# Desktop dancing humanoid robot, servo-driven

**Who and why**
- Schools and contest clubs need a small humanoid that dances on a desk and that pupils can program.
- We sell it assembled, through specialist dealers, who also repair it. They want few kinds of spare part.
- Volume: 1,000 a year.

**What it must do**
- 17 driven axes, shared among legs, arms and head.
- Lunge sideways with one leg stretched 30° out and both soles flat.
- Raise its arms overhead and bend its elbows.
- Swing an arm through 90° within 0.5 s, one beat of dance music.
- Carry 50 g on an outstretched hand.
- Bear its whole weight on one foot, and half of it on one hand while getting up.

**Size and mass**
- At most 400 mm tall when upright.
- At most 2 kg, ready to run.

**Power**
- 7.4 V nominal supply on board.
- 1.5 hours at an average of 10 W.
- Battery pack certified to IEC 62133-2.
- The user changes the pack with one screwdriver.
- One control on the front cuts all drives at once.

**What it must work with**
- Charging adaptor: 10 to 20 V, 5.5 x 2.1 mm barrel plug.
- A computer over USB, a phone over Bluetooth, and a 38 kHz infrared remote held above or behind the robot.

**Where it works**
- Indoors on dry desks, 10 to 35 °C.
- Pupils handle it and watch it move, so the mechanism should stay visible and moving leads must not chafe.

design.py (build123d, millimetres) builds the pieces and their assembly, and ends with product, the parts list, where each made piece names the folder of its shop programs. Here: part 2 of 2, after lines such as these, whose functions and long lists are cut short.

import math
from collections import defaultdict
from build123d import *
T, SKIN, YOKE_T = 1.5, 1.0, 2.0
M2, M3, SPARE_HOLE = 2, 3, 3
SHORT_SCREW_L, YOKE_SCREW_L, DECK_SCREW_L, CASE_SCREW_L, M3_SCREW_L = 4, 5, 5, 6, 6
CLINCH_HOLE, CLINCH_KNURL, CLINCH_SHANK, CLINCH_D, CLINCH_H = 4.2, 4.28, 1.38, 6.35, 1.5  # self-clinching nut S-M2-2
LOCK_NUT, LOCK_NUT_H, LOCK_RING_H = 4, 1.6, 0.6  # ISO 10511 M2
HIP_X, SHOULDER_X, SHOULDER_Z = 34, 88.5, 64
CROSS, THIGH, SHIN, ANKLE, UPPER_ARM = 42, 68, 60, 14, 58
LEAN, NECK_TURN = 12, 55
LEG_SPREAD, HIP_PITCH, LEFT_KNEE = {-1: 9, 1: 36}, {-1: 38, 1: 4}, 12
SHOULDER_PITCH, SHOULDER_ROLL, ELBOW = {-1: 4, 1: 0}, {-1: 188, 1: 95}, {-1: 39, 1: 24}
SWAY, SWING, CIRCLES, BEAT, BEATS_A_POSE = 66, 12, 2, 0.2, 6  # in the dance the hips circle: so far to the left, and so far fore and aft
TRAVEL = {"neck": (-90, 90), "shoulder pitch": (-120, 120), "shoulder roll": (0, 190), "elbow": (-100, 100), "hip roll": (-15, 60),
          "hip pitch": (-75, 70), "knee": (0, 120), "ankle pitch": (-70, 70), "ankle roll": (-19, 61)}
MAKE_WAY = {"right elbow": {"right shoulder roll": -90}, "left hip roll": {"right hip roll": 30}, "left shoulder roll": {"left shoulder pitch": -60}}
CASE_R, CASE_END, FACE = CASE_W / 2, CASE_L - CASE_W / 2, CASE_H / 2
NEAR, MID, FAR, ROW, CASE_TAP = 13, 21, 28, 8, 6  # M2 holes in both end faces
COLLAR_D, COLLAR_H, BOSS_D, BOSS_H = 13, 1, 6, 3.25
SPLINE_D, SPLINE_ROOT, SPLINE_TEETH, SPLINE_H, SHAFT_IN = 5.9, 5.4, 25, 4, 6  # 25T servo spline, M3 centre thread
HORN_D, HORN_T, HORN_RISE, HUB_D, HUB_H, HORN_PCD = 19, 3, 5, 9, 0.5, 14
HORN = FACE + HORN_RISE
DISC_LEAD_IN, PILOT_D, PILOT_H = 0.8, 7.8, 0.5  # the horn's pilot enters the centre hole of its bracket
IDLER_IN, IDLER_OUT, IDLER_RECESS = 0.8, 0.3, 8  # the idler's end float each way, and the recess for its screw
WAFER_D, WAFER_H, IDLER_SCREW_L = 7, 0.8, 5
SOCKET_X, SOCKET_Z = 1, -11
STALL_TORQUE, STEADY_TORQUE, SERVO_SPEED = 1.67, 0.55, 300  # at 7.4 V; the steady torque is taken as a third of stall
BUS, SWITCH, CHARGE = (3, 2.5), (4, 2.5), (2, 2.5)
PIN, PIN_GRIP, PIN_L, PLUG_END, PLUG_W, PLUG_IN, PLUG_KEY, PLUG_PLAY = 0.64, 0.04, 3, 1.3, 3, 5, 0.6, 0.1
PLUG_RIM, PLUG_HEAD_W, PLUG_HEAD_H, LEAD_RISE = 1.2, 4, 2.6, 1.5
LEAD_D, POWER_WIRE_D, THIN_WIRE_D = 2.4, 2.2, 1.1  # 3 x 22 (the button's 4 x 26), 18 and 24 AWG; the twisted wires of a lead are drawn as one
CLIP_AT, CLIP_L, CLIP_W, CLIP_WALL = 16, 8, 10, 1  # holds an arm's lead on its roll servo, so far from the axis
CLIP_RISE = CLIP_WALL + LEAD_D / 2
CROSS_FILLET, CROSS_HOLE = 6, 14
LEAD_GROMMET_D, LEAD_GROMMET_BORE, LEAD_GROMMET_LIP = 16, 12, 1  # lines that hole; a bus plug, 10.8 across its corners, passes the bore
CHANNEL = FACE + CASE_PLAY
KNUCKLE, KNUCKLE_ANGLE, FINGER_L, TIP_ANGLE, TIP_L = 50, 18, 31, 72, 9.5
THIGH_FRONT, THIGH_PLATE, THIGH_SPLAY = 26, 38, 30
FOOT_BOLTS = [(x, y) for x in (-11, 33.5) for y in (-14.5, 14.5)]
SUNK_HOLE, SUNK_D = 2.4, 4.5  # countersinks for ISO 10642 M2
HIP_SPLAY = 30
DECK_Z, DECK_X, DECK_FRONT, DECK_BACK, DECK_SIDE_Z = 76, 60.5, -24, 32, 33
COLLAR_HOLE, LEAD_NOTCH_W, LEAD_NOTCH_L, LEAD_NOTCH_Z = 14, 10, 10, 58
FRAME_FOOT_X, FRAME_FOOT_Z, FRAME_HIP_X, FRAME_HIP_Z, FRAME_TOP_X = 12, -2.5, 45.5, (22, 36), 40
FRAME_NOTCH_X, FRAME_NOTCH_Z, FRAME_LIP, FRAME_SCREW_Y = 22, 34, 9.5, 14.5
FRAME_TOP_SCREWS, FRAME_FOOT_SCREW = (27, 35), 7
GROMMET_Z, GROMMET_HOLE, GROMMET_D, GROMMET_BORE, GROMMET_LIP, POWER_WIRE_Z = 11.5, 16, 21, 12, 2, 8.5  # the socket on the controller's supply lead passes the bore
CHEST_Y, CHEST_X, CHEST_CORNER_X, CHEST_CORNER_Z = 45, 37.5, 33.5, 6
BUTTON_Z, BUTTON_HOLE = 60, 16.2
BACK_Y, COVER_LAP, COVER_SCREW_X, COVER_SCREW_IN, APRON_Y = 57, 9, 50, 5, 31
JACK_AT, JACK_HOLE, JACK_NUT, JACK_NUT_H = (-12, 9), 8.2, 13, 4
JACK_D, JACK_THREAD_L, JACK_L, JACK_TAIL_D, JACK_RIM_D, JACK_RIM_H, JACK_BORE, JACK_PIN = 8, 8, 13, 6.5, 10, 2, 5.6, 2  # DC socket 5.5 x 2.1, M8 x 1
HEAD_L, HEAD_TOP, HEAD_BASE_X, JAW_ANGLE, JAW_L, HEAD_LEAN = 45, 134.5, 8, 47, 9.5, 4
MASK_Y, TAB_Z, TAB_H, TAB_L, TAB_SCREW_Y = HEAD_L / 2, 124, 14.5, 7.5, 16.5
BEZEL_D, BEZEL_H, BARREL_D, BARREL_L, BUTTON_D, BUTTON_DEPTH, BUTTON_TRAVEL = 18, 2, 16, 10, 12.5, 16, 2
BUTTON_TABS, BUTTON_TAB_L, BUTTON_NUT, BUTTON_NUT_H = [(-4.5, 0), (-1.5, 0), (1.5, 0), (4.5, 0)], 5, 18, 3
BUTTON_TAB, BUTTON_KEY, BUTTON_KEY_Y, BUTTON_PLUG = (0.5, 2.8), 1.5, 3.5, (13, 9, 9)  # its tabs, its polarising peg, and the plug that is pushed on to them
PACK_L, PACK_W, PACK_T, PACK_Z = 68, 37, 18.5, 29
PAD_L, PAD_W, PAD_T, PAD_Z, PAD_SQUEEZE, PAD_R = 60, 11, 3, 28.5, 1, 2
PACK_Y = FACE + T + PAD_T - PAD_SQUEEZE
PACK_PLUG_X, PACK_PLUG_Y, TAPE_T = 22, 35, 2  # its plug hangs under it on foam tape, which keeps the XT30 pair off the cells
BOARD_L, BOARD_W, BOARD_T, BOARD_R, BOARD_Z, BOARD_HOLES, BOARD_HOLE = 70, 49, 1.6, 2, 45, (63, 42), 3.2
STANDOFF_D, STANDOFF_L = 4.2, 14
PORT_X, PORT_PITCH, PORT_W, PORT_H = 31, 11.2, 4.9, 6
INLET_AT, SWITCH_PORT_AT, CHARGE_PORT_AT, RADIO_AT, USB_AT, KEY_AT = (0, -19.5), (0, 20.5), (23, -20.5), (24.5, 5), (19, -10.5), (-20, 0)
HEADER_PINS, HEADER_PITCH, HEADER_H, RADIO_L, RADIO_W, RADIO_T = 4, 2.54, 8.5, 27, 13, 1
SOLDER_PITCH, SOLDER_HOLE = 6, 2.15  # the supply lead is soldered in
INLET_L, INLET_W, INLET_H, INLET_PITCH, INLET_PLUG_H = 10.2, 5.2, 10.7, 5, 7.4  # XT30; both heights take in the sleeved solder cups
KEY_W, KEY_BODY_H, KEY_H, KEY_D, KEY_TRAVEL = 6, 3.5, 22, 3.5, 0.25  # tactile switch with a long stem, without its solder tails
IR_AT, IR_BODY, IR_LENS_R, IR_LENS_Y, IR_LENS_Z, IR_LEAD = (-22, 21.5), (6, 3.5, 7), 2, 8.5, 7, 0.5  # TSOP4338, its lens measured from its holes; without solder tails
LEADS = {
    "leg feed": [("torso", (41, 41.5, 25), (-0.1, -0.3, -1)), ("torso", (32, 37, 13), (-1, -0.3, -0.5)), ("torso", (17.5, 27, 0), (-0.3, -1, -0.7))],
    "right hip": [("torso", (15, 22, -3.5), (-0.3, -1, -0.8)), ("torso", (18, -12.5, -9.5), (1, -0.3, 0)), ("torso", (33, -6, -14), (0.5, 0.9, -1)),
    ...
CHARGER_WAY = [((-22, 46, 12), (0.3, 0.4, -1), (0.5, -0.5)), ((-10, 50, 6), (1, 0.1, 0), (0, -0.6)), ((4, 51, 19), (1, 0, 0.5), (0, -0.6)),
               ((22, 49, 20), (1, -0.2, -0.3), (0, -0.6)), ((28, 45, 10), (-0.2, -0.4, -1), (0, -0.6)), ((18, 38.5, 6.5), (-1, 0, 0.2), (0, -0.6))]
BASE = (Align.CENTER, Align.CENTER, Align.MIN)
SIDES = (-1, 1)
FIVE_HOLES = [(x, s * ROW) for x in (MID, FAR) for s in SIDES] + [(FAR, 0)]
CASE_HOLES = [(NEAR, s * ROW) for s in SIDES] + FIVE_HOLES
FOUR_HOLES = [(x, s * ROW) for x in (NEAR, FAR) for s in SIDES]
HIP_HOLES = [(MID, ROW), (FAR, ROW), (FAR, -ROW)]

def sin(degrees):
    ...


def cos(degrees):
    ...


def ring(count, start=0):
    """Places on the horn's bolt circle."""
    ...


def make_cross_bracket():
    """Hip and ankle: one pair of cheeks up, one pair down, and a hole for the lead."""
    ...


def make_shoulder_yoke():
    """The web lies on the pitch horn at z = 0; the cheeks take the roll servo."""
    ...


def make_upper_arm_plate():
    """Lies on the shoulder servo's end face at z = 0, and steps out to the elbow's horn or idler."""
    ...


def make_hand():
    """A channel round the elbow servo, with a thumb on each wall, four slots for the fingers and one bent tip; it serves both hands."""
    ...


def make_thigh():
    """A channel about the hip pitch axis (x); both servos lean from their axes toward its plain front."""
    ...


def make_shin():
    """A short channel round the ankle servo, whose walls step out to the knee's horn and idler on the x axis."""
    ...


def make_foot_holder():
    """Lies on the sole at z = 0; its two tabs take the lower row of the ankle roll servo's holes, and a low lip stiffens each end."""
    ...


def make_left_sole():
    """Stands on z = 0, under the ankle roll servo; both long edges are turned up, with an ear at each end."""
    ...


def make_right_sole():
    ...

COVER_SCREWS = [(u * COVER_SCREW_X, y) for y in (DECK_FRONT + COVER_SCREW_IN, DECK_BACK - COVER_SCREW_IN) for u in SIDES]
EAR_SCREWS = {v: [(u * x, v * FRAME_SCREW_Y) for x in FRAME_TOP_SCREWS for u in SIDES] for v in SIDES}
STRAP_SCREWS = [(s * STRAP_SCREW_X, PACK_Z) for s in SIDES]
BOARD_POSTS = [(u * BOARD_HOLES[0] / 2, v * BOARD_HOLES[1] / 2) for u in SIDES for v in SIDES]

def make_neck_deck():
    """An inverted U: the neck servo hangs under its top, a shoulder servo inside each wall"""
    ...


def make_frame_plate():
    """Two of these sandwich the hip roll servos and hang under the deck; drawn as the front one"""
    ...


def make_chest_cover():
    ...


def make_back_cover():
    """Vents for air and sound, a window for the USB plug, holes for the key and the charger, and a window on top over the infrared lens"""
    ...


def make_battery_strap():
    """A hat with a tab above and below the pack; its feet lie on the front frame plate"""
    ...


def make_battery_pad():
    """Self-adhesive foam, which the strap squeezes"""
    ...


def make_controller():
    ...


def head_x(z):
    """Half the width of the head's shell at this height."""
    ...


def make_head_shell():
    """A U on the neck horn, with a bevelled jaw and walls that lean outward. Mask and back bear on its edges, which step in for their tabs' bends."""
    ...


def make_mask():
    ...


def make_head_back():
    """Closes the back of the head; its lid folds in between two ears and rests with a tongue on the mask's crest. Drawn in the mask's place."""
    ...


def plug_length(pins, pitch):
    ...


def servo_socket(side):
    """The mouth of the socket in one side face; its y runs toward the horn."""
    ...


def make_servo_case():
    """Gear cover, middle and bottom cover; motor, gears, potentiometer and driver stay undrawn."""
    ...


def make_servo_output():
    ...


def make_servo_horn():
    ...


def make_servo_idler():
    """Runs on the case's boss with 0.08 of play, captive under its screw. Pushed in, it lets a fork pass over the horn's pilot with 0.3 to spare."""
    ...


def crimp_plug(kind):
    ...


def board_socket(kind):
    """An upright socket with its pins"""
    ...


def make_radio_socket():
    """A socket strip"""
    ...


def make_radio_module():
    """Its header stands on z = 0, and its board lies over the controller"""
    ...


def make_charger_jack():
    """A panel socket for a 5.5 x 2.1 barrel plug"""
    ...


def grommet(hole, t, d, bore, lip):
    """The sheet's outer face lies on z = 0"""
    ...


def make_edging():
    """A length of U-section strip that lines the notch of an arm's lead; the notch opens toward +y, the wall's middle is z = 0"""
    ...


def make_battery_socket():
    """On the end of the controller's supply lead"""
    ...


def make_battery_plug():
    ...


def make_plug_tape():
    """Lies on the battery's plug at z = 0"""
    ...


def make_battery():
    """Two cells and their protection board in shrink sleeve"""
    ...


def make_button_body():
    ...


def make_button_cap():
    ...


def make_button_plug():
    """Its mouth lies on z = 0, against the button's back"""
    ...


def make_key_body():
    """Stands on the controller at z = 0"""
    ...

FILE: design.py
def make_key_stem():
    """Its tip stands out of the back cover"""
    with BuildPart() as stem:
        with Locations((0, 0, KEY_BODY_H - 1)):
            Cylinder(KEY_D / 2, KEY_H - KEY_BODY_H + 1, align=BASE)
        chamfer(stem.edges().sort_by(Axis.Z)[-1], 0.3)
    return stem.part


def make_infrared_receiver():
    """Stands on the controller at z = 0; its cranked leads lift the lens, which looks along +y, to the window in the back cover's top"""
    width, depth, height = IR_BODY
    foot, lead_y = IR_LENS_Z + width / 2 - height, IR_LENS_Y - depth / 2
    with BuildPart() as receiver:
        with Locations((0, lead_y, foot)):
            Box(width, depth, height, align=BASE)
        with Locations((0, IR_LENS_Y, IR_LENS_Z)):
            Sphere(IR_LENS_R, arc_size1=0, rotation=(-90, 0, 0), align=BASE)
        with BuildSketch(*[Plane.YZ.offset(k * HEADER_PITCH) for k in (-1, 0, 1)]):
            Polygon((0, 0), (IR_LEAD, 0), (IR_LEAD, foot / 2 - IR_LEAD), (lead_y + IR_LEAD, foot / 2 - IR_LEAD), (lead_y + IR_LEAD, foot), (lead_y, foot), (lead_y, foot / 2), (0, foot / 2), align=None)
        extrude(amount=IR_LEAD / 2, both=True)
    return receiver.part


def make_lead_clip():
    """Self-adhesive; the lead runs along x and snaps in from +z"""
    with BuildPart() as clip:
        with BuildSketch(Plane.YZ):
            Rectangle(CLIP_W, CLIP_WALL, align=(Align.CENTER, Align.MIN))
            with Locations((0, CLIP_RISE)):
                Circle(CLIP_RISE - 0.2)
                Circle(LEAD_D / 2, mode=Mode.SUBTRACT)
                Rectangle(0.7 * LEAD_D, LEAD_D, align=(Align.CENTER, Align.MIN), mode=Mode.SUBTRACT)
        extrude(amount=CLIP_L / 2, both=True)
    return clip.part


def panel_nut(d, across, height):
    with BuildPart() as nut:
        with BuildSketch():
            RegularPolygon(across / 2, 6, major_radius=False)
            Circle(d / 2, mode=Mode.SUBTRACT)
        extrude(amount=height)
    return nut.part


def pan_screw(d, length):
    """Cross-recessed pan head: M2 to JIS B 1111, M3 to ISO 7045."""
    head, height = {M2: (3.5, 1.3), M3: (5.6, 2.4)}[d]
    with BuildPart() as screw:
        with BuildSketch(Plane.XZ):
            with BuildLine():
                Polyline((0.3 * head, height), (0, height), (0, -length), (0.38 * d, -length), (d / 2, 0.12 * d - length), (d / 2, 0), (head / 2, 0), (head / 2, 0.4 * height))
                RadiusArc((head / 2, 0.4 * height), (0.3 * head, height), -0.7 * height)
            make_face()
        revolve(axis=Axis.Z)
        with Locations((0, 0, height)):
            for angle in (0, 90):
                Box(0.55 * head, 0.14 * head, 1.2 * height, rotation=(0, 0, angle), mode=Mode.SUBTRACT)
    return screw.part


def make_idler_screw():
    """Cross-recessed wafer head M3; it seats on the end of the case's boss"""
    with BuildPart() as screw:
        Cylinder(WAFER_D / 2, WAFER_H, align=BASE)
        chamfer(screw.edges().sort_by(Axis.Z)[-1], 0.3)
        with Locations((0, 0, -IDLER_SCREW_L)):
            Cylinder(M3 / 2, IDLER_SCREW_L, align=BASE)
        with Locations((0, 0, WAFER_H)):
            for angle in (0, 90):
                Box(0.8 * M3, 0.2 * M3, 3 * WAFER_H, rotation=(0, 0, angle), mode=Mode.SUBTRACT)
    return screw.part


def sunk_screw(length):
    """ISO 10642 M2"""
    with BuildPart() as screw:
        with BuildSketch(Plane.XZ):
            Polygon((0, 0), (0, -length), (M2 / 2, -length), (M2 / 2, (M2 - SUNK_D) / 2), (SUNK_D / 2, 0), align=None)
        revolve(axis=Axis.Z)
        with BuildSketch():
            RegularPolygon(0.65, 6, major_radius=False)
        extrude(amount=-0.8, mode=Mode.SUBTRACT)
    return screw.part


def make_clinch_nut():
    """Stands on the sheet at z = 0; its knurl is pressed into the hole"""
    with BuildPart() as nut:
        Cylinder(CLINCH_D / 2, CLINCH_H, align=BASE)
        with Locations((0, 0, -CLINCH_SHANK)):
            Cylinder(CLINCH_KNURL / 2, CLINCH_SHANK, align=BASE)
            Cylinder(M2 / 2, CLINCH_SHANK + CLINCH_H, align=BASE, mode=Mode.SUBTRACT)
    return nut.part


def make_lock_nut():
    with BuildPart() as nut:
        add(panel_nut(M2, LOCK_NUT, LOCK_NUT_H))
        with Locations((0, 0, LOCK_NUT_H)):
            Cone(0.95 * LOCK_NUT / 2, 0.8 * LOCK_NUT / 2, LOCK_RING_H, align=BASE)
            Cylinder(M2 / 2, LOCK_RING_H, align=BASE, mode=Mode.SUBTRACT)
    return nut.part


def make_standoff():
    """Self-clinching; the head that sinks into the frame plate is left off"""
    with BuildPart() as standoff:
        Cylinder(STANDOFF_D / 2, STANDOFF_L, align=BASE)
        Cylinder(M3 / 2, STANDOFF_L, align=BASE, mode=Mode.SUBTRACT)
    return standoff.part



X, Y, Z = Vector(1, 0, 0), Vector(0, 1, 0), Vector(0, 0, 1)
SIDE_NAME = {-1: "right", 1: "left"}
places, bodies, posed, joints, drives, joins, cables = defaultdict(list), defaultdict(list), {}, [], [], [], []


def put(piece, body, place):
    """Enters one more copy of a piece, and gives its name."""
    places[piece].append(place)
    bodies[body].append(f"{piece}-{len(places[piece])}")
    return bodies[body][-1]


def seat(frame, at, along, up):
    """A place in a frame: the piece's x along, its z up."""
    return frame * Plane(at, along, up).location


def point(frame, *at):
    return tuple((frame * Pos(*at)).position)


def way(frame, *direction):
    return tuple((Vector(point(frame, *direction)) - frame.position).normalized())


def step(copies, frame, direction, travel):
    return {"put": copies if isinstance(copies, list) else [copies], "from": way(frame, *direction), "travel": travel}


def screws(piece, body, face, points, rise=0):
    """Screws through the plate whose outer face lies rise above the plane of face; gives their step."""
    return step([put(piece, body, face * Pos(x, y, rise)) for x, y in points], face, Z, 12)


def clinch(sheet, body, face, points):
    """Nuts pressed into the anodised sheet, from the side on which face lies; gives their step."""
    nuts = [put("Clinch nut", body, face * Pos(x, y)) for x, y in points]
    joins.extend([nut, sheet, "press"] for nut in nuts)
    return step(nuts, face, Z, 3)


def both_faces(servo):
    """The horn's and the idler's side of a servo."""
    return servo, servo * Rot(180, 0, 0)


def case_screws(body, servo, points, wall=CHANNEL):
    horn_side, idler_side = both_faces(servo)
    return [screws("Case screw", body, horn_side, points, wall + T), screws("Case screw", body, idler_side, [(x, -y) for x, y in points], wall + T)]


class Servo:
    """One axis: the case on one body; output, horn and idler on the other, square to its bracket."""

    def __init__(self, case_body, case_place, horn_body, bracket_way, idler=True):
        self.case_body, self.horn_body, self.place = case_body, horn_body, case_place
        self.horn_place = Plane(case_place.position, bracket_way, way(case_place, *Z)).location
        self.unit = [put("Servo case", case_body, case_place), put("Servo output", horn_body, self.horn_place)]
        self.faces = both_faces(self.horn_place)[: 1 + idler]
        self.discs = [step(put(piece, horn_body, face), face, Z, 10) for piece, face in zip(("Servo horn", "Servo idler"), self.faces)]
        if idler:
            self.idler = self.discs[1]["put"][0]
            self.discs.append(screws("Idler screw", case_body, both_faces(case_place)[1], [(0, 0)], FACE + BOSS_H))

    def ready(self, name):
        """The servo with its horn and idler, as a group."""
        return {"group": name, "steps": [{"put": self.unit}, *self.discs]}

    def fork(self, group, frame, direction):
        """The step in which a fork comes over the pushed-in idler and drops on to the horn's pilot."""
        axis, outward = Vector(way(self.place, *Z)), Vector(way(frame, *direction))
        return {"put": [group], "path": [tuple(axis * (PILOT_H + 0.1)), tuple(outward * 40)], "aside": {self.idler: tuple(axis * IDLER_IN)}}

    def bracket_screws(self, t=YOKE_T, centre="Centre screw"):
        return [*[screws("Yoke screw" if t == YOKE_T else "Short screw", self.horn_body, face, ring(4), HORN + t) for face in self.faces],
                screws(centre, self.horn_body, self.horn_place, [(0, 0)], HORN + PILOT_H)]

    def joint(self, side, kind, on, moves, axis, pose):
        name = f"{side} {kind}".strip()
        posed[name] = pose
        joints.append({"name": name, "type": "hinge", "on": on, "moves": moves, "at": tuple(self.place.position), "axis": axis, "range": [end - pose for end in TRAVEL[kind]],
                       **({"after": MAKE_WAY[name]} if name in MAKE_WAY else {})})
        drives.append({"joint": name, "by": self.unit, "rated": STEADY_TORQUE, "peak": STALL_TORQUE, "speed": SERVO_SPEED})

    def plug(self, facing, steps):
        """A plug in the socket that faces that way."""
        side = 1 if Vector(way(self.place, *Y)).dot(Vector(facing)) > 0 else -1
        return plug_in(self.case_body, self.place * servo_socket(side).location, self.unit[0], steps)


def plug_in(body, mouth, socket, steps, kind="Bus"):
    plug = put(f"{kind} plug", body, mouth)
    joins.append([plug, socket, "press"])
    steps.append(step(plug, mouth, Z, PLUG_IN + 1))
    return body, mouth, {"Bus": BUS, "Switch": SWITCH, "Charger": CHARGE}[kind]


def via(body, frame, s, at, direction):
    """A point of a cable, given for the left side."""
    return [body, point(frame, s * at[0], *at[1:]), way(frame, s * direction[0], *direction[1:])]


def wire_end(plug, out, sense):
    """Where the wires leave a plug's head, at its side out."""
    body, mouth, kind = plug
    return [body, point(mouth, out.X * (plug_length(*kind) / 2 + PLUG_RIM), out.Y * PLUG_HEAD_W / 2, LEAD_RISE), way(mouth, *(out * sense))]


def lead_way(name, s):
    body = lambda link: link if link == "torso" else f"{SIDE_NAME[s]} {link}"
    return [via(body(link), frames[body(link)], s, at, direction) for link, at, direction in LEADS.get(name) or LEADS[f"{SIDE_NAME[s]} {name}"]]


def lead(names, s, first, last, first_way=Y, last_way=Y):
    """A jumper from plug to plug, along these ways."""
    vias = [p for name in names for p in lead_way(name, s)]
    cables.append({"d": LEAD_D, "finish": "black plastic", "through": [wire_end(first, first_way, 1), *vias, wire_end(last, last_way, -1)]})


def leg_drop(s, knee):
    return (2 * CROSS + THIGH * cos(HIP_PITCH[s]) + SHIN * cos(knee - HIP_PITCH[s])) * cos(LEG_SPREAD[s])


# The left leg sets the torso's height; the right knee bends until its sole lies on the floor too
TORSO_Z = ANKLE + leg_drop(1, LEFT_KNEE) + HIP_X * sin(LEAN)
RIGHT_SHIN_DROP = (TORSO_Z + HIP_X * sin(LEAN) - ANKLE) / cos(LEG_SPREAD[-1]) - 2 * CROSS - THIGH * cos(HIP_PITCH[-1])
KNEE = {-1: HIP_PITCH[-1] + math.degrees(math.acos(RIGHT_SHIN_DROP / SHIN)), 1: LEFT_KNEE}
TORSO = Pos(0, 0, TORSO_Z) * Rot(0, LEAN, 0)
REAR, TOP, UNDER = TORSO * Rot(0, 0, 180), TORSO * Pos(0, 0, DECK_Z + T), TORSO * Pos(0, 0, FRAME_FOOT_Z - SKIN) * Rot(180, 0, 0)
BOARD = seat(TORSO, (0, FACE + STANDOFF_L, BOARD_Z), -X, Y)
INLET, SWITCH_PORT, RADIO_PORT, KEY, INFRARED = (BOARD * Pos(*at, BOARD_T) for at in (INLET_AT, SWITCH_PORT_AT, RADIO_AT, KEY_AT, IR_AT))
CHARGE_PORT = BOARD * Pos(*CHARGE_PORT_AT, BOARD_T) * Rot(0, 0, 180)
frames = {"torso": TORSO}


def hip_frame(s):
    return TORSO * Pos(s * HIP_X, 0, 0) * Rot(0, -LEAN - s * LEG_SPREAD[s], 0)


def yoke_frame(s):
    return TORSO * Pos(s * SHOULDER_X, 0, SHOULDER_Z) * Rot(SHOULDER_PITCH[s], 0, 0)


def lined_cross(name, body, place, servo):
    """A cross bracket with its grommet, lowered on to a servo; the free plug of that servo's lead goes through it. Gives the steps."""
    parts = [{"put": [put("Cross bracket", body, place)]}, step(put("Lead grommet", body, place * Pos(0, 0, YOKE_T / 2)), place, Z, 8)]
    return [{"group": name, "steps": parts}, servo.fork(f"@{name}", place, Z), *servo.bracket_screws()]


def build_leg(s, hip_roll):
    """Builds a leg from the sole upward; a lead's second plug goes in once its joint is closed. Gives the steps that hang it on the torso, and its first plug."""
    side = SIDE_NAME[s]
    hip_body, thigh_body, shin_body, ankle_body, foot_body = (f"{side} {link}" for link in ("hip", "thigh", "shin", "ankle", "foot"))
    hip = hip_frame(s)
    thigh = hip * Pos(0, 0, -CROSS) * Rot(-HIP_PITCH[s], 0, 0)
    shin = thigh * Pos(0, 0, -THIGH) * Rot(KNEE[s], 0, 0)
    ankle = shin * Pos(0, 0, -SHIN) * Rot(HIP_PITCH[s] - KNEE[s], 0, 0)
    foot = ankle * Pos(0, 0, -CROSS) * Rot(0, s * LEG_SPREAD[s], 0)
    hip_pitch = Servo(thigh_body, seat(thigh, (0, 0, 0), (0, -sin(THIGH_SPLAY), -cos(THIGH_SPLAY)), s * X), hip_body, way(hip, *Z))
    knee = Servo(thigh_body, seat(thigh, (0, 0, -THIGH), (0, -sin(THIGH_SPLAY), cos(THIGH_SPLAY)), s * X), shin_body, way(shin, *Z))
    ankle_pitch = Servo(shin_body, seat(shin, (0, 0, -SHIN), Z, s * X), ankle_body, way(ankle, *Z))
    ankle_roll = Servo(foot_body, seat(foot, (0, 0, 0), s * X, -Y), ankle_body, way(ankle, *Z))
    hip_roll.joint(side, "hip roll", "torso", hip_body, (0, -s, 0), LEG_SPREAD[s] + s * LEAN)
    hip_pitch.joint(side, "hip pitch", hip_body, thigh_body, way(hip, *-X), HIP_PITCH[s])
    knee.joint(side, "knee", thigh_body, shin_body, way(hip, *X), KNEE[s])
    ankle_pitch.joint(side, "ankle pitch", shin_body, ankle_body, way(hip, *-X), KNEE[s] - HIP_PITCH[s])
    ankle_roll.joint(side, "ankle roll", ankle_body, foot_body, (0, s, 0), LEG_SPREAD[s])

    floor = seat(foot, (0, 0, -ANKLE), s * X, Z)
    lower_row = [(x, -s * ROW) for x in (NEAR, MID, FAR)]
    foot_steps = [{"put": [put(f"{side.title()} sole", foot_body, foot * Pos(0, 0, -ANKLE))]},
                  step(put("Foot holder", foot_body, floor * Pos(0, 0, T)), foot, Z, 20),
                  screws("Sunk screw", foot_body, floor * Rot(180, 0, 0), FOOT_BOLTS), screws("Lock nut", foot_body, floor, FOOT_BOLTS, 2 * T),
                  ankle_roll.ready(f"{side} foot servo"), step(f"@{side} foot servo", foot, Z, 30), *case_screws(foot_body, ankle_roll.place, lower_row)]
    foot_plug = ankle_roll.plug(Z, foot_steps)
    foot_steps += lined_cross(f"{side} ankle cross", ankle_body, ankle * Pos(0, 0, -CROSS / 2) * Rot(0, 0, 90), ankle_roll)

    shin_steps = [{"put": ankle_pitch.unit}, *ankle_pitch.discs, step(put("Shin", shin_body, shin), shin, -Y, 40), *case_screws(shin_body, ankle_pitch.place, FIVE_HOLES[:4])]
    ankle_rear = ankle_pitch.plug(way(shin, *Y), shin_steps)
    shin_steps += [{"group": f"{side} foot", "steps": foot_steps}, ankle_pitch.fork(f"@{side} foot", ankle, -Z), *ankle_pitch.bracket_screws()]
    ankle_front = ankle_pitch.plug(way(shin, *-Y), shin_steps)

    steps = [{"put": [put("Thigh", thigh_body, thigh)]}]
    for name, servo, front in ((f"{side} hip servo", hip_pitch, -s), (f"{side} knee servo", knee, s)):
        steps += [servo.ready(name), step(f"@{name}", thigh, Y, 50), *case_screws(thigh_body, servo.place, [(NEAR, ROW), (NEAR, -ROW), (FAR, front * ROW)])]
    hip_front, hip_rear, knee_rear = (servo.plug(way(thigh, *facing), steps) for servo, facing in ((hip_pitch, -Y), (hip_pitch, Y), (knee, Y)))
    steps += [{"group": f"{side} shin", "steps": shin_steps}, knee.fork(f"@{side} shin", shin, -Z), *knee.bracket_screws(T)]
    knee_front = knee.plug(way(thigh, *-Y), steps)
    steps += lined_cross(f"{side} hip cross", hip_body, hip * Pos(0, 0, -CROSS / 2), hip_pitch)

    frames.update({hip_body: hip, thigh_body: thigh, shin_body: shin, ankle_body: ankle})
    for name, first, last in (("thigh", hip_rear, knee_rear), ("knee", knee_front, ankle_rear), ("ankle", ankle_front, foot_plug)):
        lead([name], s, first, last)
    return [{"group": f"{side} leg", "steps": steps}, hip_roll.fork(f"@{side} leg", hip, -Z), *hip_roll.bracket_screws()], hip_front


def build_arm(s, shoulder_pitch, body_steps):
    """Builds an arm, which stays in its nest while the body brings the yoke to it. Gives all steps so far, and the arm's first plug."""
    side = SIDE_NAME[s]
    yoke_body, arm_body, hand_body = (f"{side} {link}" for link in ("shoulder", "upper arm", "hand"))
    yoke = yoke_frame(s)
    arm = yoke * Rot(0, -s * SHOULDER_ROLL[s], 0)
    hand = arm * Pos(0, 0, -UPPER_ARM) * Rot(0, -s * ELBOW[s], 0)
    roll = Servo(arm_body, seat(arm, (0, 0, 0), -Z, -Y), yoke_body, way(yoke, *X))
    elbow = Servo(hand_body, seat(hand, (0, 0, 0), -Z, -Y), arm_body, way(arm, *Z))
    shoulder_pitch.joint(side, "shoulder pitch", "torso", yoke_body, way(TORSO, *X), SHOULDER_PITCH[s])
    roll.joint(side, "shoulder roll", yoke_body, arm_body, way(yoke, 0, -s, 0), SHOULDER_ROLL[s])
    elbow.joint(side, "elbow", arm_body, hand_body, way(yoke, 0, -s, 0), ELBOW[s])

    upper_steps = [{"put": roll.unit}, *roll.discs, *[step(put("Upper arm plate", arm_body, face * Pos(0, 0, FACE)), face, Z, 10) for face in both_faces(roll.place)],
                   *case_screws(arm_body, roll.place, [(FAR, ROW), (FAR, -ROW)], FACE)]
    inlet, outlet = (roll.plug(way(arm, u * s, 0, 0), upper_steps) for u in SIDES)
    clip_place = seat(arm, (-s * CASE_R, -SOCKET_Z, -CLIP_AT), Z, -s * X)
    clip = put("Lead clip", arm_body, clip_place)
    joins.append([clip, roll.unit[0], "glue"])
    upper_steps.append(step(clip, clip_place, Z, 8))

    steps = [{"put": elbow.unit}, *elbow.discs, step(put("Hand", hand_body, seat(hand, (0, 0, 0), -Z, s * X)), hand, (-s, 0, 0), 30), *case_screws(hand_body, elbow.place, FOUR_HOLES),
             {"group": f"{side} upper arm", "steps": upper_steps}, elbow.fork(f"@{side} upper arm", arm, Z), *elbow.bracket_screws(T, "Arm centre screw")]
    hand_plug = elbow.plug(way(hand, -s, 0, 0), steps)

    frames.update({yoke_body: yoke, arm_body: arm})
    lead(["elbow"], s, outlet, hand_plug, -s * X, -s * X)
    body_steps += [step(put("Shoulder yoke", yoke_body, shoulder_pitch.horn_place * Pos(0, 0, HORN)), yoke, (s, 0, 0), 20), *shoulder_pitch.bracket_screws()]
    return [*steps, {"group": f"body with {side} yoke", "steps": body_steps}, roll.fork(f"@body with {side} yoke", yoke, (-s, 0, 0)), *roll.bracket_screws(centre="Arm centre screw")], inlet


def build_head(neck):
    head = TORSO * Rot(0, 0, NECK_TURN)
    neck.joint("", "neck", "torso", "head", way(TORSO, *Z), NECK_TURN)
    walls = [seat(head, (s * (head_x(TAB_Z) + SKIN * cos(HEAD_LEAN)), 0, TAB_Z - SKIN * sin(HEAD_LEAN)), Y, (s * cos(HEAD_LEAN), 0, -sin(HEAD_LEAN))) for s in SIDES]
    shell, tab_screws = put("Head shell", "head", head), [(s * TAB_SCREW_Y, 0) for s in SIDES]
    nuts = [clinch(shell, "head", wall * Pos(0, 0, -SKIN - T) * Rot(180, 0, 0), tab_screws) for wall in walls]
    return [{"group": "head shell", "steps": [{"put": [shell]}, *nuts]}, step("@head shell", head, Z, 20), *neck.bracket_screws(T),
            step(put("Mask", "head", head), head, -Y, 20), step(put("Head back", "head", head * Rot(0, 0, 180)), head, Y, 50),
            *[screws("Short screw", "head", wall, tab_screws) for wall in walls]]


def build_body():
    """Builds the torso's frame round its five servos and hangs head and limbs on it; gives the steps, and the first plug of each chain."""
    deck, upside_down = put("Neck deck", "torso", TORSO), Rot(0, 180, 0)
    edgings = [put("Edging", "torso", seat(TORSO, (s * (DECK_X + T / 2), DECK_BACK, LEAD_NOTCH_Z), -Z, X)) for s in SIDES]
    joins.extend([edging, deck, "glue"] for edging in edgings)
    steps = [{"put": [deck]}, clinch(deck, "torso", TORSO * Pos(0, 0, DECK_Z) * upside_down, COVER_SCREWS), step(edgings, TORSO, Y, 15)]
    shoulders, hips, hip_plugs, leg_in, arm_in = ({} for _ in range(5))
    for s in SIDES:
        servo = shoulders[s] = Servo("torso", seat(TORSO, (s * (DECK_X - FACE), 0, SHOULDER_Z), -Z, s * X), f"{SIDE_NAME[s]} shoulder", way(yoke_frame(s), *Z), idler=False)
        steps += [{"put": servo.unit, "path": [point(Rot(0, LEAN, 0), -s * 6, 0, 0), point(Rot(0, LEAN, 0), 0, 0, -60)]},
                  screws("Case screw", "torso", servo.place, FOUR_HOLES, FACE + T), *servo.discs]
    neck = Servo("torso", seat(TORSO, (0, 0, DECK_Z - FACE), Y, Z), "head", way(TORSO * Rot(0, 0, NECK_TURN + 45), *X), idler=False)
    neck_steps = [{"put": neck.unit}]
    neck_plugs = {s: neck.plug(s * X, neck_steps) for s in SIDES}  # on the bench, before it goes up between the shoulder servos
    steps += [{"group": "neck servo", "steps": neck_steps}, step("@neck servo", TORSO, -Z, 60), screws("Sunk screw", "torso", neck.place, FOUR_HOLES, FACE + T), *neck.discs]
    for s in SIDES:
        lead(["neck"], s, shoulders[s].plug(-Y, steps), neck_plugs[s], -Y)
    shoulder_in = shoulders[1].plug(Y, steps)

    rear_plate = put("Frame plate", "torso", REAR)
    posts = [put("Standoff", "torso", seat(TORSO, (x, FACE, BOARD_Z + z), X, Y)) for x, z in BOARD_POSTS]
    joins.extend([post, rear_plate, "press"] for post in posts)
    fittings = lambda plate, frame: [{"put": [plate]}, clinch(plate, "torso", frame * Pos(0, 0, DECK_Z - T) * upside_down, EAR_SCREWS[-1]),
                                     clinch(plate, "torso", frame * Pos(0, -FRAME_SCREW_Y, FRAME_FOOT_Z + T), [(s * FRAME_FOOT_SCREW, 0) for s in SIDES]),
                                     step(put("Grommet", "torso", seat(frame, (0, -FACE - T, GROMMET_Z), X, -Y)), frame, -Y, 8)]
    steps += [{"group": "rear plate", "steps": [*fittings(rear_plate, REAR), step(posts, TORSO, -Y, 20)]}, step("@rear plate", TORSO, Y, 30),
              screws("Deck screw", "torso", TOP, EAR_SCREWS[1])]
    for s in SIDES:
        servo = hips[s] = Servo("torso", seat(TORSO, (s * HIP_X, 0, 0), (-s * sin(HIP_SPLAY), 0, cos(HIP_SPLAY)), -Y), f"{SIDE_NAME[s]} hip", way(hip_frame(s), *Z))
        steps += [servo.ready(f"{SIDE_NAME[s]} roll servo"), step(f"@{SIDE_NAME[s]} roll servo", TORSO, -Y, 50),
                  screws("Sunk screw", "torso", both_faces(servo.place)[1], [(x, -s * y) for x, y in HIP_HOLES], FACE + T)]
        hip_plugs[s] = servo.plug(-s * X, steps)
    lead(["pelvis"], 1, hip_plugs[1], hip_plugs[-1])
    hip_in = hips[-1].plug(-X, steps)
    front_plate = put("Frame plate", "torso", TORSO)
    strap_nuts = clinch(front_plate, "torso", seat(TORSO, (0, -FACE, 0), -X, Y), STRAP_SCREWS)
    steps += [{"group": "front plate", "steps": [*fittings(front_plate, TORSO), strap_nuts]}, step("@front plate", TORSO, -Y, 30),
              *[screws("Sunk screw", "torso", hips[s].place, [(x, s * y) for x, y in HIP_HOLES], FACE + T) for s in SIDES],
              screws("Deck screw", "torso", TOP, EAR_SCREWS[-1]), *build_head(neck)]

    for s in SIDES:
        steps, arm_in[s] = build_arm(s, shoulders[s], steps)
    for s in SIDES:
        leg_steps, leg_in[s] = build_leg(s, hips[s])
        steps += leg_steps
    return steps, leg_in, arm_in, hip_in, shoulder_in


def build_controller(leg_in, arm_in, hip_in, shoulder_in):
    """Screws the board to the rear frame plate and plugs in the radio and the six chains. The leads that the limbs flex at the torso end here, in reach behind the back cover."""
    parts, controller = BOARD * Pos(0, 0, BOARD_T), put("Controller", "torso", BOARD)
    port_places = {(s, k): parts * Pos(-s * PORT_X, k * PORT_PITCH) * Rot(0, 0, s * 90) for s in SIDES for k in (-1, 0, 1)}
    ports = {key: put("Bus socket", "torso", place) for key, place in port_places.items()}
    soldered = [*ports.values(), *[put(piece, "torso", place) for piece, place in (
        ("Switch socket", SWITCH_PORT), ("Charger socket", CHARGE_PORT), ("Radio socket", RADIO_PORT), ("Infrared receiver", INFRARED))]]
    key = [put("Key body", "torso", KEY), put("Key stem", "key", KEY)]
    joints.append({"name": "key", "type": "slide", "on": "torso", "moves": "key", "at": point(KEY, 0, 0, KEY_H), "axis": way(KEY, *-Z), "range": [0, KEY_TRAVEL]})
    joins.extend([part, controller, "solder"] for part in (*soldered, key[0]))
    steps = [{"group": "controller", "steps": [{"put": [controller]}, step(soldered, BOARD, Z, 10), step(key, BOARD, Z, 10)]}, step("@controller", BOARD, Z, 20),
             screws("Board screw", "torso", parts, BOARD_POSTS)]
    radio = put("Radio module", "torso", RADIO_PORT * Pos(0, 0, HEADER_H))
    joins.append([radio, "Radio socket-1", "press"])
    steps.append(step(radio, BOARD, Z, PLUG_IN + 1))
    port = lambda key: plug_in("torso", port_places[key] * Pos(0, 0, PORT_H), ports[key], steps)
    for s in SIDES:
        lead(["leg feed", "hip"], s, port((s, -1)), leg_in[s])
        lead(["arm"], s, port((s, 1)), arm_in[s], last_way=s * X)
    lead(["hip feed"], -1, port((-1, 0)), hip_in)
    lead(["shoulder feed"], 1, port((1, 0)), shoulder_in)
    return steps


def on_torso(s, *points):
    return [via("torso", TORSO, s, *p) for p in points]


def build_battery():
    """The controller's supply lead is passed forward through both grommets while it is dead; the pack is strapped on after it, and plugged in from the front."""
    front, pack_foot = seat(TORSO, (0, -FACE - T, 0), X, -Y), PACK_Z - PACK_W / 2
    pad, pack, strap = put("Battery pad", "torso", front * Pos(0, PAD_Z)), put("Battery", "torso", TORSO * Pos(0, -PACK_Y - PACK_T / 2, PACK_Z)), put("Battery strap", "torso", TORSO)
    mouth = seat(TORSO, (PACK_PLUG_X, -PACK_PLUG_Y, pack_foot - TAPE_T - INLET_W / 2), Y, X)
    plug, socket = put("Battery plug", "torso", mouth), put("Battery socket", "torso", mouth)
    tape = put("Plug tape", "torso", TORSO * Pos(PACK_PLUG_X + INLET_PLUG_H / 2, -PACK_PLUG_Y, pack_foot - TAPE_T))
    joins.extend([[pad, "Frame plate-2", "glue"], [tape, pack, "glue"], [plug, tape, "glue"], [plug, socket, "press"]])
    steps = [step(pad, front, Z, 30), {"group": "pack", "steps": [{"put": [pack]}, step(tape, TORSO, -Z, 10), step(plug, TORSO, -Z, 10)]}, *[step(copy, front, Z, 30) for copy in ("@pack", strap)],
             screws("Short screw", "torso", front, STRAP_SCREWS, SKIN), {"put": [socket], "path": [point(Rot(0, LEAN, 0), -PLUG_IN - 0.5, 0, 0), point(Rot(0, LEAN, 0), 0, -30, 0)]}]
    for s, colour in ((1, "red"), (-1, "black")):
        x, cup, wire = s * (POWER_WIRE_D / 2 + 0.05), s * INLET_PITCH / 2, {"d": POWER_WIRE_D, "finish": f"{colour} plastic"}
        cables.append(wire | {"through": [
            via("torso", INLET, -s, (SOLDER_PITCH / 2, 0, 0), (0, 0, 1)),
            *on_torso(1, ((2 * x, 45, 17), (0, 0, -1)), ((x, 36, POWER_WIRE_Z), (0, -1, 0)), ((x, -PACK_Y, POWER_WIRE_Z), (0, -1, -0.1))),
            via("torso", mouth, 1, (cup, 0, -INLET_H), (0, 0, 1))]})
        cables.append(wire | {"through": [via("torso", mouth, 1, (cup, 0, INLET_PLUG_H), (0, 0, 1)),
                                          *on_torso(1, ((PACK_L / 2 + 3, cup - PACK_PLUG_Y, pack_foot + 3), (0, 0, 1)), ((PACK_L / 2, cup - PACK_PLUG_Y, pack_foot + 9), (-0.8, 0, 0.6)))]})
    return steps


def build_covers():
    """The chest with its button and the back with its charger jack. Each is plugged to its lead while it stands 50 mm off, which the lead's loop allows."""
    steps, panel = [], seat(TORSO, (0, -CHEST_Y, BUTTON_Z), X, -Y)
    button = [put("Button body", "torso", panel), put("Button cap", "button", panel)]
    joints.append({"name": "power button", "type": "slide", "on": "torso", "moves": "button", "at": tuple(panel.position), "axis": way(panel, *-Z), "range": [0, BUTTON_TRAVEL]})
    switch_plug = plug_in("torso", SWITCH_PORT * Pos(0, 0, PORT_H), "Switch socket-1", steps, "Switch")
    button_back = panel * Pos(0, 0, -BUTTON_DEPTH)
    button_plug = put("Button plug", "torso", button_back)
    joins.append([button_plug, button[0], "press"])
    cables.append({"d": LEAD_D, "finish": "black plastic", "through": [
        via("torso", button_back, 1, (BUTTON_PLUG[0] / 2, 0, LEAD_RISE - BUTTON_PLUG[2]), (1, 0, 0)), *lead_way("button", 1), wire_end(switch_plug, Y, -1)]})
    jack = seat(TORSO, (-JACK_AT[0], BACK_Y, JACK_AT[1]), -X, Y)
    _, charge_plug, _ = plug_in("torso", CHARGE_PORT * Pos(0, 0, PORT_H), "Charger socket-1", steps, "Charger")
    for s, colour in ((1, "red"), (-1, "black")):
        cables.append({"d": THIN_WIRE_D, "finish": f"{colour} plastic", "through": [
            via("torso", charge_plug, s, (CHARGE[1] / 2, PLUG_HEAD_W / 2, LEAD_RISE), (0, 1, 0)),
            *on_torso(1, *[((x + s * dx, y + s * dy, z), direction) for (x, y, z), direction, (dx, dy) in CHARGER_WAY]), via("torso", jack, 1, (s, 0, -JACK_L), (0, 0, 1))]})
    rear = [{"put": [put("Back cover", "torso", REAR)]}, step(put("Charger jack", "torso", jack), jack, Z, 20), step(put("Jack nut", "torso", jack * Pos(0, 0, -SKIN - JACK_NUT_H)), jack, -Z, 20)]
    chest = [{"put": [put("Chest cover", "torso", TORSO)]}, step(button, panel, Z, 30), step(put("Button nut", "torso", panel * Pos(0, 0, -SKIN - BUTTON_NUT_H)), panel, -Z, 30),
             step(button_plug, panel, -Z, BUTTON_TAB_L + 1)]
    steps += [{"group": "chest", "steps": chest}, step("@chest", TORSO, -Y, 50), {"group": "back", "steps": rear}, step("@back", TORSO, Y, 50),
              screws("Cover screw", "torso", TOP, COVER_SCREWS, SKIN),
              screws("Cover screw", "torso", UNDER, [(u * FRAME_FOOT_SCREW, v * FRAME_SCREW_Y) for u in SIDES for v in SIDES])]
    return steps


def build_robot():
    """Gives the order of assembly."""
    steps, *chains = build_body()
    return steps + build_controller(*chains) + build_battery() + build_covers()


def tapped(d, pitch, points, z0, z1):
    return [{"male": False, "d": d, "pitch": pitch, "from": [x, y, z0], "to": [x, y, z1]} for x, y in points]


def small_screw(length):
    return {"bought": f"pan head screw JIS B 1111 M2x{length}, with locking patch", "material": "cold-heading steel C10C", "finish": "nickel",
            "threads": [{"male": True, "d": M2, "pitch": 0.4, "from": [0, 0, 0], "to": [0, 0, -length]}]}


def upper_pose(neck, right, left):
    """The neck's angle, and each arm's pitch, roll and elbow."""
    arms = {f"{side} {kind}": angle for side, arm in (("right", right), ("left", left)) for kind, angle in zip(("shoulder pitch", "shoulder roll", "elbow"), arm)}
    return {"neck": neck, **arms}


def leg_pose(s, left, forward):
    """The five angles that keep a sole flat on its spot while the hips stand so far to the left and forward."""
    height = TORSO_Z - s * HIP_X * sin(LEAN) - ANKLE
    out = height * sin(LEG_SPREAD[s]) / cos(LEG_SPREAD[s]) - s * left
    spread, drop = math.degrees(math.atan2(out, height)), math.hypot(out, height) - 2 * CROSS
    ahead = THIGH * sin(HIP_PITCH[s]) - SHIN * sin(KNEE[s] - HIP_PITCH[s]) - forward
    knee = math.degrees(math.acos((drop**2 + ahead**2 - THIGH**2 - SHIN**2) / (2 * THIGH * SHIN)))
    pitch = math.degrees(math.atan2(ahead, drop) + math.atan2(SHIN * sin(knee), THIGH + SHIN * cos(knee)))
    angles = {"hip roll": spread + s * LEAN, "hip pitch": pitch, "knee": knee, "ankle pitch": knee - pitch, "ankle roll": spread}
    return {f"{SIDE_NAME[s]} {kind}": angle for kind, angle in angles.items()}


def dance():
    """Both soles stay planted: the hips circle from a lunge on the right leg to one on the left and back, while head and arms go from pose to pose."""
    poses = [posed, upper_pose(-NECK_TURN, (0, 95, 25), (0, 175, 35)), upper_pose(0, (-90, 25, -45), (-90, 40, -45)),
             upper_pose(60, (0, 150, 60), (0, 90, 10)), upper_pose(-60, (30, 90, -60), (-30, 90, -60)), posed]
    count, beats = BEATS_A_POSE * (len(poses) - 1), []
    for k in range(count):
        start, end = poses[k // BEATS_A_POSE:][:2]
        share, turn = (1 - cos(180 * (k % BEATS_A_POSE + 1) / BEATS_A_POSE)) / 2, 360 * CIRCLES * (k + 1) / count
        angles = {name: start[name] + share * (end[name] - start[name]) for name in poses[1]}
        for s in SIDES:
            angles |= leg_pose(s, SWAY * (1 - cos(turn)) / 2, SWING * sin(turn) * abs(sin(turn / 2)))
        beats.append({"move": {name: round(angle - posed[name], 1) for name, angle in angles.items()}, "seconds": BEAT, "steady": True})
    return beats


def copies(name, piece):
    return [place * piece for place in places[name]]


if __name__ == "__main__":
    order = build_robot()
    short_screw, case_screw, m3_screw = pan_screw(M2, SHORT_SCREW_L), pan_screw(M2, CASE_SCREW_L), pan_screw(M3, M3_SCREW_L)
    assembly = Compound(children=[
        *copies("Neck deck", make_neck_deck()),  # Neck deck
        *copies("Frame plate", make_frame_plate()),  # Frame plate
        *copies("Chest cover", make_chest_cover()),  # Chest cover
        *copies("Back cover", make_back_cover()),  # Back cover

        *copies("Battery strap", make_battery_strap()),  # Battery strap
        *copies("Battery pad", make_battery_pad()),  # Battery pad
        *copies("Controller", make_controller()),  # Controller
        *copies("Head shell", make_head_shell()),  # Head shell
        *copies("Mask", make_mask()),  # Mask
        *copies("Head back", make_head_back()),  # Head back
        *copies("Shoulder yoke", make_shoulder_yoke()),  # Shoulder yoke
        *copies("Upper arm plate", make_upper_arm_plate()),  # Upper arm plate
        *copies("Hand", make_hand()),  # Hand
        *copies("Cross bracket", make_cross_bracket()),  # Cross bracket
        *copies("Thigh", make_thigh()),  # Thigh
        *copies("Shin", make_shin()),  # Shin
        *copies("Foot holder", make_foot_holder()),  # Foot holder
        *copies("Left sole", make_left_sole()),  # Left sole
        *copies("Right sole", make_right_sole()),  # Right sole
        *copies("Servo case", make_servo_case()),  # Servo case
        *copies("Servo output", make_servo_output()),  # Servo output
        *copies("Servo horn", make_servo_horn()),  # Servo horn
        *copies("Servo idler", make_servo_idler()),  # Servo idler
        *copies("Bus plug", crimp_plug(BUS)),  # Bus plug
        *copies("Bus socket", board_socket(BUS)),  # Bus socket
        *copies("Switch plug", crimp_plug(SWITCH)),  # Switch plug
        *copies("Switch socket", board_socket(SWITCH)),  # Switch socket
        *copies("Charger plug", crimp_plug(CHARGE)),  # Charger plug
        *copies("Charger socket", board_socket(CHARGE)),  # Charger socket
        *copies("Charger jack", make_charger_jack()),  # Charger jack
        *copies("Jack nut", panel_nut(JACK_D, JACK_NUT, JACK_NUT_H)),  # Jack nut
        *copies("Radio socket", make_radio_socket()),  # Radio socket
        *copies("Radio module", make_radio_module()),  # Radio module
        *copies("Grommet", grommet(GROMMET_HOLE, T, GROMMET_D, GROMMET_BORE, GROMMET_LIP)),  # Grommet
        *copies("Lead grommet", grommet(CROSS_HOLE, YOKE_T, LEAD_GROMMET_D, LEAD_GROMMET_BORE, LEAD_GROMMET_LIP)),  # Lead grommet
        *copies("Battery", make_battery()),  # Battery
        *copies("Battery socket", make_battery_socket()),  # Battery socket
        *copies("Battery plug", make_battery_plug()),  # Battery plug
        *copies("Plug tape", make_plug_tape()),  # Plug tape
        *copies("Button body", make_button_body()),  # Button body
        *copies("Button cap", make_button_cap()),  # Button cap
        *copies("Button nut", panel_nut(BARREL_D, BUTTON_NUT, BUTTON_NUT_H)),  # Button nut
        *copies("Button plug", make_button_plug()),  # Button plug
        *copies("Key body", make_key_body()),  # Key body
        *copies("Key stem", make_key_stem()),  # Key stem
        *copies("Infrared receiver", make_infrared_receiver()),  # Infrared receiver
        *copies("Lead clip", make_lead_clip()),  # Lead clip
        *copies("Standoff", make_standoff()),  # Standoff
        *copies("Short screw", short_screw),  # Short screw
        *copies("Yoke screw", pan_screw(M2, YOKE_SCREW_L)),  # Yoke screw
        *copies("Case screw", case_screw),  # Case screw
        *copies("Centre screw", m3_screw),  # Centre screw
        *copies("Arm centre screw", m3_screw),  # Arm centre screw
        *copies("Idler screw", make_idler_screw()),  # Idler screw
        *copies("Board screw", m3_screw),  # Board screw
        *copies("Cover screw", short_screw),  # Cover screw
        *copies("Sunk screw", sunk_screw(CASE_SCREW_L)),  # Sunk screw
        *copies("Deck screw", sunk_screw(DECK_SCREW_L)),  # Deck screw
        *copies("Lock nut", make_lock_nut()),  # Lock nut
        *copies("Clinch nut", make_clinch_nut()),  # Clinch nut
        *copies("Edging", make_edging()),  # Edging
    ])

    ANODISED = ("Neck deck", "Frame plate", "Chest cover", "Back cover", "Battery strap", "Head shell", "Mask", "Head back", "Shoulder yoke",
                "Upper arm plate", "Hand", "Cross bracket", "Thigh", "Shin", "Foot holder", "Left sole", "Right sole")
    SERVO = "serial bus servo, double shaft, metal gears, load feedback, 6 to 8.4 V, 1.67 N m, 2 A stall, 270 deg"
    BUTTON = "panel push button 16 mm, short body, latching, 3 A, with green LED 2.1 V 20 mA"
    TACT_SWITCH = f"tactile switch {KEY_W} x {KEY_W} x {KEY_H}, through-hole, 1.6 N"
    disc_threads = tapped(M2, 0.4, ring(4), HORN, HORN - HORN_T)

    product = {
        "name": "Tibot dancing humanoid robot, 17 axes",
        "yearly": 1000,
        "pieces": {
            **{name: {"folder": name.lower().replace(" ", "_"), "material": "aluminium 5052-H32", "finish": "aluminium"} for name in ANODISED},
            "Battery pad": {"folder": "battery_pad", "material": "foam", "finish": "black foam"},
            "Controller": {"folder": "controller", "material": "FR4", "finish": "green plastic"},
            "Servo case": {"bought": SERVO, "material": "PA6-GF30", "finish": "black plastic", "grams": 58,
                           "threads": tapped(M2, 0.4, CASE_HOLES, FACE, FACE - CASE_TAP) + tapped(M2, 0.4, CASE_HOLES, -FACE, CASE_TAP - FACE)
                           + tapped(M3, 0.5, [(0, 0)], -FACE - BOSS_H, CASE_TAP - FACE - BOSS_H)},
            "Servo output": {"bought": SERVO, "material": "brass", "finish": "brass", "grams": 2, "threads": tapped(M3, 0.5, [(0, 0)], FACE + SPLINE_H, FACE + SPLINE_H - CASE_TAP)},
            "Servo horn": {"bought": "servo disc horn with pilot, 25T, 19 mm, 4 x M2", "material": "aluminium 6061-T6", "finish": "black paint", "grams": 2.1, "threads": disc_threads},
            "Servo idler": {"bought": "servo idler disc, 6 mm bore, 19 mm, 4 x M2", "material": "aluminium 6061-T6", "finish": "black paint", "grams": 2, "threads": disc_threads},
            "Bus plug": {"bought": "crimp plug 3-pin, 2.5 mm pitch, keyed, 3 A a contact, on a ready-made lead", "material": "PA6", "finish": "white plastic", "grams": 0.4},
            "Bus socket": {"bought": "upright board socket 3-pin, 2.5 mm pitch, keyed, 3 A a contact", "material": "PA6", "finish": "white plastic", "grams": 0.4},
            "Switch plug": {"bought": "crimp plug 4-pin, 2.5 mm pitch, keyed, 3 A", "material": "PA6", "finish": "white plastic", "grams": 0.3},
            "Switch socket": {"bought": "upright board socket 4-pin, 2.5 mm pitch, keyed, 3 A", "material": "PA6", "finish": "white plastic", "grams": 0.3},
            "Charger plug": {"bought": "crimp plug 2-pin, 2.5 mm pitch, keyed, 3 A", "material": "PA6", "finish": "white plastic", "grams": 0.2},
            "Charger socket": {"bought": "upright board socket 2-pin, 2.5 mm pitch, keyed, 3 A", "material": "PA6", "finish": "white plastic", "grams": 0.2},
            "Charger jack": {"bought": "JACK 5.5x2.1"},
            "Jack nut": {"bought": f"ISO4035 M{JACK_D}x1"},
            "Radio socket": {"bought": "socket strip 1 x 4, 2.54 mm pitch", "material": "PBT-GF30", "finish": "black plastic", "grams": 0.3},
            "Radio module": {"bought": "Bluetooth serial module with pin header (VCC, GND, TXD, RXD), 3.3 V, 10 mA", "material": "FR4", "finish": "blue plastic", "grams": 2},
            "Grommet": {"bought": "rubber grommet for a 16 mm hole, 16 x 12, 1.5 mm panel", "material": "rubber", "finish": "black rubber", "grams": 1.3, "flexible": True},
            "Lead grommet": {"bought": "thin-wall rubber grommet for a 14 mm hole, 14 x 12, 2 mm panel", "material": "rubber", "finish": "black rubber", "grams": 0.3, "flexible": True},
            "Battery": {"bought": "lithium-ion battery pack 2S 18650, 7.4 V, 2200 mAh, 10 C, with protection and balancing board and thermistor", "material": "PVC", "finish": "blue plastic", "grams": 98},
            "Battery socket": {"bought": "XT30 cable socket, 15 A, 30 A peak", "material": "PA6", "finish": "yellow plastic", "grams": 1},
            "Battery plug": {"bought": "XT30 plug, 15 A, 30 A peak", "material": "PA6", "finish": "yellow plastic", "grams": 1},
            "Plug tape": {"bought": "double-sided foam tape, 2 mm thick, cut to size", "material": "foam", "finish": "black foam"},
            "Button body": {"bought": BUTTON, "material": "stainless steel 304", "finish": "stainless steel", "grams": 11,
                            "threads": [{"male": True, "d": BARREL_D, "pitch": 1, "from": [0, 0, 0], "to": [0, 0, -BARREL_L]}]},
            "Button cap": {"bought": BUTTON, "material": "PC", "finish": "#0b6b35 plastic", "grams": 0.5},
            "Button nut": {"bought": "panel nut M16 x 1", "material": "brass", "finish": "nickel", "grams": 2, "threads": tapped(BARREL_D, 1, [(0, 0)], 0, BUTTON_NUT_H)},
            "Button plug": {"bought": "push-on plug for a 16 mm push button, 4-pin, keyed, 3 A, on a ready-made lead", "material": "PA6", "finish": "blue plastic", "grams": 1},
            "Key body": {"bought": TACT_SWITCH, "material": "PA6", "finish": "black plastic", "grams": 0.25},
            "Key stem": {"bought": TACT_SWITCH, "material": "acetal (POM)", "finish": "black plastic", "grams": 0.25},
            "Infrared receiver": {"bought": "infrared receiver TSOP4338, 38 kHz, 3.3 V, leads formed", "material": "PC", "finish": "black plastic", "grams": 0.4},
            "Lead clip": {"bought": "self-adhesive cable clip for 2.4 mm cable, 8 x 10", "material": "PA6", "finish": "black plastic", "grams": 0.2},
            "Standoff": {"bought": f"STANDOFF M3x{STANDOFF_L}"},
            "Short screw": small_screw(SHORT_SCREW_L),
            "Yoke screw": small_screw(YOKE_SCREW_L),
            "Case screw": small_screw(CASE_SCREW_L),
            # Centre, board and deck screws go in with thread locker
            "Centre screw": {"bought": f"ISO7045 M3x{M3_SCREW_L}", "finish": "blackened steel"},
            "Arm centre screw": {"bought": f"ISO7045 M3x{M3_SCREW_L}", "finish": "nickel"},
            "Idler screw": {"bought": f"wafer head screw M3x{IDLER_SCREW_L}, with locking patch", "material": "cold-heading steel C10C", "finish": "blackened steel",
                            "threads": [{"male": True, "d": M3, "pitch": 0.5, "from": [0, 0, 0], "to": [0, 0, -IDLER_SCREW_L]}]},
            "Board screw": {"bought": f"ISO7045 M3x{M3_SCREW_L}", "finish": "nickel"},
            "Cover screw": small_screw(SHORT_SCREW_L),
            "Sunk screw": {"bought": f"ISO10642 M2x{CASE_SCREW_L}", "finish": "nickel"},
            "Deck screw": {"bought": f"ISO10642 M2x{DECK_SCREW_L}", "finish": "nickel"},
            "Lock nut": {"bought": "ISO10511 M2"},
            "Clinch nut": {"bought": "self-clinching nut S-M2-2, knurled, for sheet from 1.4 mm", "material": "cold-heading steel C10C", "finish": "zinc steel",
                           "threads": tapped(M2, 0.4, [(0, 0)], CLINCH_H, -CLINCH_SHANK)},
            "Edging": {"bought": "self-adhesive edging strip for 1.5 mm sheet, cut to length", "material": "rubber", "finish": "black rubber", "grams": 0.2, "flexible": True},
        },
        "bodies": dict(bodies),
        "joins": joins,  # plugs hold by their sprung contacts and pull out by hand
        "joints": joints,
        "drives": drives,
        "balances": True,
        "tools": [{"on": f"Hand-{k + 1}", "at": point(place, KNUCKLE + FINGER_L, 0, 0), "payload_kg": 0.05} for k, place in enumerate(places["Hand"])],
        # Rails
        #   Battery: 2S lithium-ion pack, 7.4 V (6 to 8.4), 22 A at most; from its XT30 pair behind the chest, red and black wire to J1, then the 15 A fuse F1
        #   Charger: an adaptor of 10 to 20 V at the jack in the back cover; two wires to J12, the blocking diode D3, the damping capacitor C21, the charge controller U11 (8.4 V, 1 A), the 2 A fuse F2
        #   Servo rail: 7.4 V, 12 A, through the MOSFET Q1, then a shunt and a resettable fuse each to the bus ports J2 to J7; their plugs bear 3 A without end
        #   Logic rail: 3.3 V, 0.1 A, from the regulator U2; controller, flash, USB bridge, current monitors, tilt sensor, microphone, infrared receiver, key, buzzer; the radio on J10
        # Each servo holds its motor's driver and its potentiometer, and takes 0.66 A at rated torque, 2 A stalled; one three-wire lead (ground, servo rail, data) chains them
        #   J2 right leg, J5 left leg: hip pitch, knee, ankle pitch, ankle roll; 2.6 A at rated torque
        #   J4 right arm, J7 left arm: shoulder roll, elbow; 1.3 A
        #   J3: right and left hip roll; 1.3 A
        #   J6: left shoulder pitch, neck, right shoulder pitch; 2 A
        # U9 and U10 measure each port. A chain may take its stall current for half a second, and all six 22 A together; then the controller lowers
        # the servos' torque limits until no port carries over 3 A and the rail 12 A. The limb stays powered, and the fuses are left for shorts
        # Each servo reports its load; one that stays over 0.55 N m is lowered to that as well
        # The dance asks 0.49 N m of a servo at most. The motors then carry 2.1 A in all, of which their chopping drivers take 0.4 A from the pack; with 0.4 A
        # to turn the gears and 0.3 A for the servos' boards and the logic, that is 1.1 A, 8.1 W and 2 hours. The rating leaves almost a quarter more for harder actions
        # The chest button is on and stop: two wires of its lead from J8 pull Q1's gate down, two more feed its LED through R17; released, it cuts all drives
        # There are no brakes and no fan
        "cables": cables,
        "order": order,
        "show": dance(),
        "spec": {"grams": 1860, "volts": 7.4, "watts": 10, "run_hours": 1.5,
                 "loads": [{"on": "Left sole-1", "newtons": 18.5, "way": [0, 0, 1]}, {"on": "Hand-2", "newtons": 9.1, "way": [0, 0, 1]}]},  # its weight on one foot; half of it on a hand, getting up
    }
